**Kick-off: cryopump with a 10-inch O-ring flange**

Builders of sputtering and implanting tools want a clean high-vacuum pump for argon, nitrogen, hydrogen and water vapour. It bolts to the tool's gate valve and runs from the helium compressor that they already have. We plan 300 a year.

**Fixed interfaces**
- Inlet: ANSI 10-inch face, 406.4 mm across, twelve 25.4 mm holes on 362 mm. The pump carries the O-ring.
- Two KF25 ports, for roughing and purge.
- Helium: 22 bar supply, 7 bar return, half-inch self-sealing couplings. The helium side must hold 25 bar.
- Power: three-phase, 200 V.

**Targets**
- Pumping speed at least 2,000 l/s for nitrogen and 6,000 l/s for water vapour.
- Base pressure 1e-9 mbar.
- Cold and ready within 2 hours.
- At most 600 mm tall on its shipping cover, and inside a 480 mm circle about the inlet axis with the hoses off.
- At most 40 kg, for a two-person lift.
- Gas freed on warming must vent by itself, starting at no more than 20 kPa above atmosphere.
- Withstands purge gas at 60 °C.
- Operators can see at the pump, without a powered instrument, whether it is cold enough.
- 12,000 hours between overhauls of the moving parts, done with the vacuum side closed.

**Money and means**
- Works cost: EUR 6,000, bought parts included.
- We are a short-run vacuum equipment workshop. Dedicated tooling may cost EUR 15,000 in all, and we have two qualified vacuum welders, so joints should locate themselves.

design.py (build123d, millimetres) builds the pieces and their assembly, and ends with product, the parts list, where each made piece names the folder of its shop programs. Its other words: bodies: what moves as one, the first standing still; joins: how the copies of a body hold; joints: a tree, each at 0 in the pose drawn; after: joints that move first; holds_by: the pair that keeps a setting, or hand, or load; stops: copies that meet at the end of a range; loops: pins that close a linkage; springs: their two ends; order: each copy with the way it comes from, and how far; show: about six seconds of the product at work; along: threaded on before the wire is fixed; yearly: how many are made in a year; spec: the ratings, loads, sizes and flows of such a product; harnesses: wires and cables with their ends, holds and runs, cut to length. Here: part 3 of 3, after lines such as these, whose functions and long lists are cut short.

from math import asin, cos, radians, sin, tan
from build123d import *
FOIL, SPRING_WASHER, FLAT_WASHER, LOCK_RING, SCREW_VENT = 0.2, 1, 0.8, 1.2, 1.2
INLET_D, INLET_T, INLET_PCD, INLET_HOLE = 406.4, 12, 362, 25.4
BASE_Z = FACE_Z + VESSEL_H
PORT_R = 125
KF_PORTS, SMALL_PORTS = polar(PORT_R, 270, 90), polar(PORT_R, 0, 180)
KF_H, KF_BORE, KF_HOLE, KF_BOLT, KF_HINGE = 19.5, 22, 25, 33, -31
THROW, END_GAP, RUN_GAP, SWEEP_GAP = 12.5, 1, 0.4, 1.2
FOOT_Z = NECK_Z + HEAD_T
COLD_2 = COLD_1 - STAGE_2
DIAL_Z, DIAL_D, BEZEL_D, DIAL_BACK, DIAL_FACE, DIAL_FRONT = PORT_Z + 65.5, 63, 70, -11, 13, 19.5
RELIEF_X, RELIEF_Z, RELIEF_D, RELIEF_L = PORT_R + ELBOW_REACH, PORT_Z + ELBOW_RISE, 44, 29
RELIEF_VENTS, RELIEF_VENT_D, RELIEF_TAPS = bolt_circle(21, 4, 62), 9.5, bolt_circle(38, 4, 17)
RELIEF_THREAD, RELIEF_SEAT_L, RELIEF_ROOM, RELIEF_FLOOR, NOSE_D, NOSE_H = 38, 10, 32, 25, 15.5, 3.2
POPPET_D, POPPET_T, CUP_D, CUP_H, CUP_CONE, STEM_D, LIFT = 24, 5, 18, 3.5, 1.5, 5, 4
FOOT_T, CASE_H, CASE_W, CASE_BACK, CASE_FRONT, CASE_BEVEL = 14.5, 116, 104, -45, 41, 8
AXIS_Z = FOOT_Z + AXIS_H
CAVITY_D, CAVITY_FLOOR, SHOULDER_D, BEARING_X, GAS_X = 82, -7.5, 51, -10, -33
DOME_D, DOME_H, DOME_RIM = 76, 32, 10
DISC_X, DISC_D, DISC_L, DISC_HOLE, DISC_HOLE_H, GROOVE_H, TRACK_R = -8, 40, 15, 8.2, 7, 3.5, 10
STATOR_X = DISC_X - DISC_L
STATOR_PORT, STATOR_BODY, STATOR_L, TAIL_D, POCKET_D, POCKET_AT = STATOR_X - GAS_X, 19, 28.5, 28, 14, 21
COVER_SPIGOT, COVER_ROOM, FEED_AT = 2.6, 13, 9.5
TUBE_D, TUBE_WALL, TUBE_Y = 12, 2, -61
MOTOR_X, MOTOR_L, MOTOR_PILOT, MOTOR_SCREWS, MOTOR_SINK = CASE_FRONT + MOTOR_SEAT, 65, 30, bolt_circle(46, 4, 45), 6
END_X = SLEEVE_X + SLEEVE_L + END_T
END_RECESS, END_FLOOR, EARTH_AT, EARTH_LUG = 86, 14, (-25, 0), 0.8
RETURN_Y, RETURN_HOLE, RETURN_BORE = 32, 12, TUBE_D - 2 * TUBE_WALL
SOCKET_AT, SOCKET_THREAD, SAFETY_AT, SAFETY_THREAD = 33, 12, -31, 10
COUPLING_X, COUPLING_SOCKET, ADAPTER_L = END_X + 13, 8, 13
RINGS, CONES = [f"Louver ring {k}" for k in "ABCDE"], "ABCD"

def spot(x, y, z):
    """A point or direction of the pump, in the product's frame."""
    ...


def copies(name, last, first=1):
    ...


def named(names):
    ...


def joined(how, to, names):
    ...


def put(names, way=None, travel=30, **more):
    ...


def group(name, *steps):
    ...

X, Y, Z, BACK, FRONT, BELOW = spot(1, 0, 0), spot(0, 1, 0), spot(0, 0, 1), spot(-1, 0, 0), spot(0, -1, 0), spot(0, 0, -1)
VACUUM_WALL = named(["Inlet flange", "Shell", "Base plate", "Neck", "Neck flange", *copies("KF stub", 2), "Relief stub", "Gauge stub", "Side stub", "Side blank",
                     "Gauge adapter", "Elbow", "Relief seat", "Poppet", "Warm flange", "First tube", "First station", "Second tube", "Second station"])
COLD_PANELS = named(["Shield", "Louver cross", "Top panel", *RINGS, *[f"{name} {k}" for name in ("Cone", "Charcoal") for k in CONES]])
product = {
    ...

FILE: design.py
    "joins": [
        # TIG welds, from the vacuum side where the torch reaches
        *joined("weld", "Shell", ["Inlet flange", "Base plate", "Side stub"]),
        *joined("weld", "Base plate", ["Neck", "Relief stub", "Gauge stub", *copies("KF stub", 2), *copies("Boss", 4)]),
        *joined("weld", "Neck", "Neck flange"),
        *joined("weld", "Standpipe", ["Relief stub", "Relief filter"]),
        *joined("weld", "Elbow", ["Relief flange", "Relief seat"]),
        *joined("weld", "Supply tube", ["Supply block", "Coupling adapter-1"]),
        *joined("weld", "Return flange", "Coupling adapter-2"),
        # Vacuum furnace
        *joined("braze", "First tube", ["Warm flange", "First station"]),
        *joined("braze", "Second tube", ["First station", "Second station"]),
        # Silver solder, by torch
        *[[f"Cone {a}-1", f"Cone {b}-1", "solder"] for a, b in zip(CONES, CONES[1:])],
        *joined("solder", "Shield", copies("Lug", 4)),
        *joined("solder", "Louver cross", RINGS),
        *joined("solder", "Sensor bulb", ["Sensor foot", "Capillary"]),
        *joined("solder", "Gauge adapter", ["Capillary", "Fill tube"]),
        # Epoxy
        *[[f"Charcoal {k}-1", f"Cone {k}-1", "glue"] for k in CONES],
        *joined("glue", "Second displacer", ["Displacer plug", "Shot retainer-1"]),
        *joined("glue", "Displacer plug", "Shot retainer-2"),
        *joined("glue", "Gauge adapter", "Gauge case"),
        *joined("glue", "Crankcase", "Yoke guide"),
        # Thread locker, of a grade that hand tools undo
        *joined("glue", "First displacer", "Displacer cap"),
        *joined("glue", "Yoke", ["Drive rod", "Guide rod"]),
        *joined("glue", "Crank", "Set screw"),
        *joined("glue", "Motor", copies("Motor screw", 4)),
        *joined("glue", "Motor cover", copies("Clamp screw", 2)),  # 0.5 N m only
        # Grips
        *joined("crimp", "Gauge case", "Gauge window"),
        *joined("press", "Crankcase", copies("Bush", 2)),
        *joined("press", "Valve disc", "Valve bearing inner"),  # the outer ring slides in, and the valve's thrust keeps it on its shoulder
        *joined("press", "Crank pin", ["Crank", "Drive bearing inner"]),
        *joined("press", "Valve cover", "Stop pin"),
        *joined("press", "Rod pin", ["Displacer cap", "Drive rod"]),
        *joined("press", "First displacer", "Upper link pin"),
        *joined("press", "Displacer plug", "Lower link pin"),
        *[[f"KF clamp-{half}", f"{name}-{k}", "clamp"] for k in (1, 2) for half in (2 * k - 1, 2 * k) for name in ("KF stub", "KF blank")],
    ],
    "joints": [
        {"name": "crank", "type": "hinge", "on": "frame", "moves": "crank", "at": spot(MOTOR_X, 0, AXIS_Z), "axis": X},
        {"name": "roller", "type": "hinge", "on": "crank", "moves": "roller", "at": spot(0, THROW, AXIS_Z), "axis": X},
        {"name": "stroke", "type": "slide", "on": "frame", "moves": "displacers", "at": spot(0, 0, AXIS_Z), "axis": Z, "range": [-THROW, THROW]},
        {"name": "valve", "type": "hinge", "on": "frame", "moves": "valve", "at": spot(BEARING_X, 0, AXIS_Z), "axis": X},
        {"name": "relief", "type": "slide", "on": "frame", "moves": "poppet", "at": spot(RELIEF_X + RELIEF_FLOOR, 0, RELIEF_Z), "axis": X, "range": [0, LIFT], "holds_by": "load"},
        {"name": "pointer", "type": "hinge", "on": "frame", "moves": "pointer", "at": spot(-PORT_R - DIAL_FACE, 0, DIAL_Z), "axis": BACK, "range": [-45, 225], "holds_by": "load"},
    ],
    "loops": [
        {"between": ["displacers", "roller"], "type": "slot", "at": spot(0, THROW, AXIS_Z), "axis": X, "along": Y},
        {"between": ["valve", "crank"], "type": "slot", "at": spot(DISC_X - 3, THROW, AXIS_Z), "axis": X, "along": Y},
    ],
    "stops": [
        {"joint": "relief", "at": 0, "between": ["Poppet-1", "Relief seat-1"]},  # it rests on its O-ring, some 0.5 short of the metal
        {"joint": "relief", "at": LIFT, "between": ["Poppet-1", "Relief cap-1"]},
    ],
    "springs": [
        {"copy": "Relief spring-1", "from": ["poppet", spot(RELIEF_X + RELIEF_SEAT_L + POPPET_T, 0, RELIEF_Z)], "to": ["frame", spot(RELIEF_X + RELIEF_FLOOR, 0, RELIEF_Z)]},
        {"copy": "Valve spring-1", "from": ["frame", spot(STATOR_X - POCKET_AT, 0, AXIS_Z)], "to": ["frame", spot(CASE_BACK - COVER_ROOM, 0, AXIS_Z)]},
    ],
    "harnesses": [{
        # Switch and fuses are in the compressor; the sequence U, V, W turns the crank the way that cools
        "name": "Motor leads", "after": "Sleeve O-ring-2",
        "ends": {
            "motor": {"on": "Motor-1", "by": "lead", "at": spot(MOTOR_X + MOTOR_L, 0, AXIS_Z - 28), "out": X, "row": Z, "pitch": 2},
            "socket": {"on": "Receptacle-1", "by": "solder", "at": spot(END_X - END_FLOOR, 0, AXIS_Z + SOCKET_AT), "out": BACK, "row": Z, "pitch": 2.5},
            "earth": {"on": "Earth screw-1", "by": "ring M4", "at": spot(END_X - END_FLOOR - SPRING_WASHER, EARTH_AT[0], AXIS_Z), "out": Z, "row": BACK},
        },
        "runs": [["motor", 110, spot(END_X - END_FLOOR - 9, 30, AXIS_Z), "socket"], ["socket", 50, "earth"]],
        "wires": [["U", "socket.1", "motor.1", "AWG22 PTFE red", 0.4], ["V", "socket.2", "motor.2", "AWG22 PTFE white", 0.4],
                  ["W", "socket.3", "motor.3", "AWG22 PTFE black", 0.4], ["PE", "socket.4", "earth.1", "0.75 mm2 PTFE green-yellow"]],
    }],
    "spec": {
        "mates": [["Inlet flange-1", f"PCD {INLET_PCD}"], *[[f"KF stub-{k + 1}", "KF25 flange", spot(x, y, BASE_Z + KF_H), Z] for k, (x, y) in enumerate(KF_PORTS)]],
        "size": [INLET_D, None, FOOT_Z + CASE_H + DOME_H], "grams": 35000, "rpm": 72, "volts": 200, "watts": 50,
        "vacuum": VACUUM_WALL, "mbar": 1e-9, "bake_c": 70, "range_c": [-263, 70], "bar": 25,
        "wetted": VACUUM_WALL + COLD_PANELS, "meets": ["Ar", "N2", "H2", "water vapour"],
        # Gas, seals and the valve's drag, 2.6 N m in all at 25 bar, as one force at mid-stroke; the rod sees as much near a dead centre
        "work": [{"drive": "crank", "by": "motor", "out": "stroke", "travel": 2 * THROW, "newtons": 210, "rated": 3000}],
        "loads": [{"in": name, "bar": 25} for name in named(["First tube", "First station", "Second tube", "Crankcase", "Motor sleeve", "Supply tube"])],
        "flows": [
            {"of": "helium", "bar": 25, "in": spot(COUPLING_X, TUBE_Y, AXIS_Z), "out": spot(0, 0, COLD_2 + 5), "open": {"crank": 325}, "shut": {"crank": 140}, "bore": 3},
            {"of": "helium", "bar": 25, "in": spot(0, 0, COLD_2 + 5), "out": spot(COUPLING_X, RETURN_Y, AXIS_Z), "open": {"crank": 140}, "shut": {"crank": 325}, "bore": 3},
            {"of": "nitrogen", "bar": 0.2, "in": spot(PORT_R, 0, BASE_Z), "out": spot(RELIEF_X + RELIEF_L - 1, RELIEF_VENTS[0][0], RELIEF_Z + RELIEF_VENTS[0][1]),
             "open": {"relief": LIFT}, "shut": {"relief": 0}, "bore": 3},
        ],
    },
    "order": [
        group("standpipe", put("Standpipe"), put("Relief filter", BELOW)),
        group("base", put("Base plate"), put("Neck", Z), put("Neck flange", Z), put(["Relief stub", "Gauge stub", *copies("KF stub", 2), *copies("Boss", 4)], Z),
              put("@standpipe", BELOW)),
        put("Inlet flange"), put("Shell", Z), put("Side stub", X), put("@base", Z, 70),
        group("cylinder", put("Second station"), put("Second tube", Z), put("First station", Z), put("First tube", Z), put("Warm flange", Z)),
        put("Neck O-ring", Z), put("@cylinder", Z, 330), put(copies("Neck screw", 4), Z),

        group("sensor", put("Sensor bulb"), put("Sensor foot", BELOW)),
        group("adapter", put("Gauge adapter"), put("Fill tube", BELOW), put(["Gauge case", "Gauge dial", "Gauge pointer", "Gauge window"], Z)),
        put("Sensor foil", BACK, 15), put("@sensor", BACK, 15), put("@adapter", Z), put("Capillary", in_place="threaded"),
        put("Port O-ring-2", in_place="threaded"), put("Sensor lock washer", BELOW, 80), put("Sensor screw", BELOW, 80),
        put(copies("Gauge screw", 2), path=[spot(0, 0, 12.5), spot(0, 40, 0)]),
        group("shield", put("Shield"), put(copies("Lug", 4), BELOW)),
        put("Shield foil", BELOW, 200), put("@shield", BELOW, 200), put(copies("Panel washer", 6), BELOW, 200), put(copies("Panel screw", 6), BELOW, 210),
        group("array", *[put(f"Cone {k}", Z, 45) for k in CONES], put([f"Charcoal {k}" for k in CONES], in_place="poured")),
        put("Array foil-1", BELOW, 70), put("@array", BELOW, 190), put("Array foil-2", BELOW, 70), put("Top panel", BELOW, 80),
        put(copies("Panel washer", 10, 7), BELOW, 70), put(copies("Array screw", 4), BELOW, 70),
        group("louver", put("Louver cross"), put(RINGS, Z)),
        put(copies("Louver foil", 4), BELOW), put("@louver", BELOW, 50),
        *[put(copies(f"Louver {name}", 4), BELOW) for name in ("washer", "lock washer", "screw")],  # 1.4 N m only, in the soft lugs

        group("plug", put("Displacer plug"), put("Expander", BELOW), put("Second seal-1", BELOW), put("Second seal-2", BELOW),
              put("Shot retainer-2", BELOW), put("Link", Z), put("Lower link pin", Y, 35)),
        group("second stage", put("Second displacer"),  # the shot goes in loose
              *[put(name, Z, 110) for name in ("Shot retainer-1", "Shot screen-1", "Shot pack", "Shot screen-2")], put("@plug", Z)),
        group("displacers", put("First displacer"), put("Displacer O-ring", Z, 40), put("First seal", Z, 40), put("Screen pack", Z, 110), put("Displacer cap", Z),
              put("@second stage", BELOW), put("Upper link pin", X, 75)),
        group("crank", put("Crank"), put("Crank pin", BACK), put(["Drive bearing inner", "Drive bearing outer"], BACK), put("Pin circlip", BACK)),
        group("motor", put("Motor plate"), put(["Motor", "Motor shaft"], X, 50), put(copies("Motor screw", 4), BACK, 40), put("Key", FRONT, 10),
              put("@crank", BACK), put("Set screw", FRONT)),
        group("valve", put("Valve disc"), put(["Valve bearing inner", "Valve bearing outer"], X)),
        group("stator", put("Valve stator"), put("Stator front O-ring", X), put(["Stator O-ring", "Tail O-ring"], BACK)),
        group("valve cover", put("Valve cover"), put("Stop pin", X)),
        group("drive", put("Crankcase"), put("Bush-1", BELOW), put("Bush-2", Z), put("Yoke guide", X, 75), put("Yoke", X, 75),
              put("Guide rod", Z, 60), put("Drive rod", BELOW, 60), *[put(name, BELOW, 45) for name in ("Rod seal", "Gland washer", "Gland circlip")],
              put("@displacers", BELOW), put("Rod pin", X, 75), put("Dome O-ring", Z), put("Dome", Z)),
        put("Foot O-ring", Z), put("@drive", Z, 320), put(copies("Foot screw", 5), Z, 25.2), put("Under washer", BELOW), put("Under screw", BELOW, 35),
        put("Plate O-ring", X), put("@motor", X, 85), put(copies("Plate screw", 4), X),
        put("@valve", BACK, 60), put("@stator", BACK, 50), put("Valve spring", BACK), put("Cover O-ring", BACK), put("@valve cover", BACK), put(copies("Cover screw", 4), BACK),
        group("return", put("Return flange"), put("Coupling adapter-2", X)),
        group("motor cover", put("Motor cover"), put("Earth lock washer", BACK), put("Earth screw", BACK), put([*copies("End O-ring", 2), "Helium relief O-ring"], X),
              put(["Receptacle", "Helium relief"], X), put("@return", X), put(copies("Return screw", 4), X, 50)),
        put("Sleeve O-ring-1", X, 70), put("Motor sleeve", X, 70), put("Sleeve O-ring-2", X), put("@motor cover", X), put(copies("Tie screw", 8), X, 110),
        group("supply", put("Supply block"), put("Supply tube", X), put("Coupling adapter-1", X), put("Block O-ring", Y)),
        put("@supply", FRONT), put(copies("Block screw", 2), FRONT, 50), put("Tube clamp", FRONT), put(copies("Clamp screw", 2), FRONT),
        put(copies("Coupling", 2), X), put(copies("Dust cap", 2), X),

        group("relief valve", put("Elbow"), put("Relief flange", BELOW), put("Relief seat", X), put("Poppet O-ring", X), put("Poppet", X), put("Relief spring", X),
              put("Relief cap", X, 40)),
        put("Port O-ring-3", Z), put("@relief valve", path=[spot(0, 0, 6), spot(100, 0, 0)]),
        put(copies("Relief screw", 3), path=[spot(0, 0, 12.5), spot(0, 40, 0)]), put(copies("Relief screw", 6, 4), path=[spot(0, 0, 12.5), spot(0, -40, 0)]),
        put("Port O-ring-1", X), put("Side blank", X), put(copies("Side screw", 4), X),
        *[put([f"KF ring-{k}", f"KF seal-{k}"], Z) for k in (1, 2)], put(copies("KF blank", 2), Z),
        put(["KF clamp-1", "KF clamp-4"], FRONT), put(["KF clamp-2", "KF clamp-3"], Y), put("KF wing bolt-1", X), put("KF wing bolt-2", BACK),
        put("Inlet O-ring", BELOW), put("Shipping cover", BELOW), put(copies("Shipping washer", 6, 4), BELOW),
        put(copies("Shipping bolt", 3), BELOW, 35), put(copies("Shipping washer", 3), Z), put(copies("Shipping nut", 3), Z),
    ],
    "show": [
        {"move": {"crank": 1800, "pointer": 200}, "seconds": 4.2, "steady": True},
        {"move": {"pointer": 0, "relief": LIFT}, "seconds": 1.2},
        {"move": {"relief": 0}, "seconds": 0.6},
    ],
}
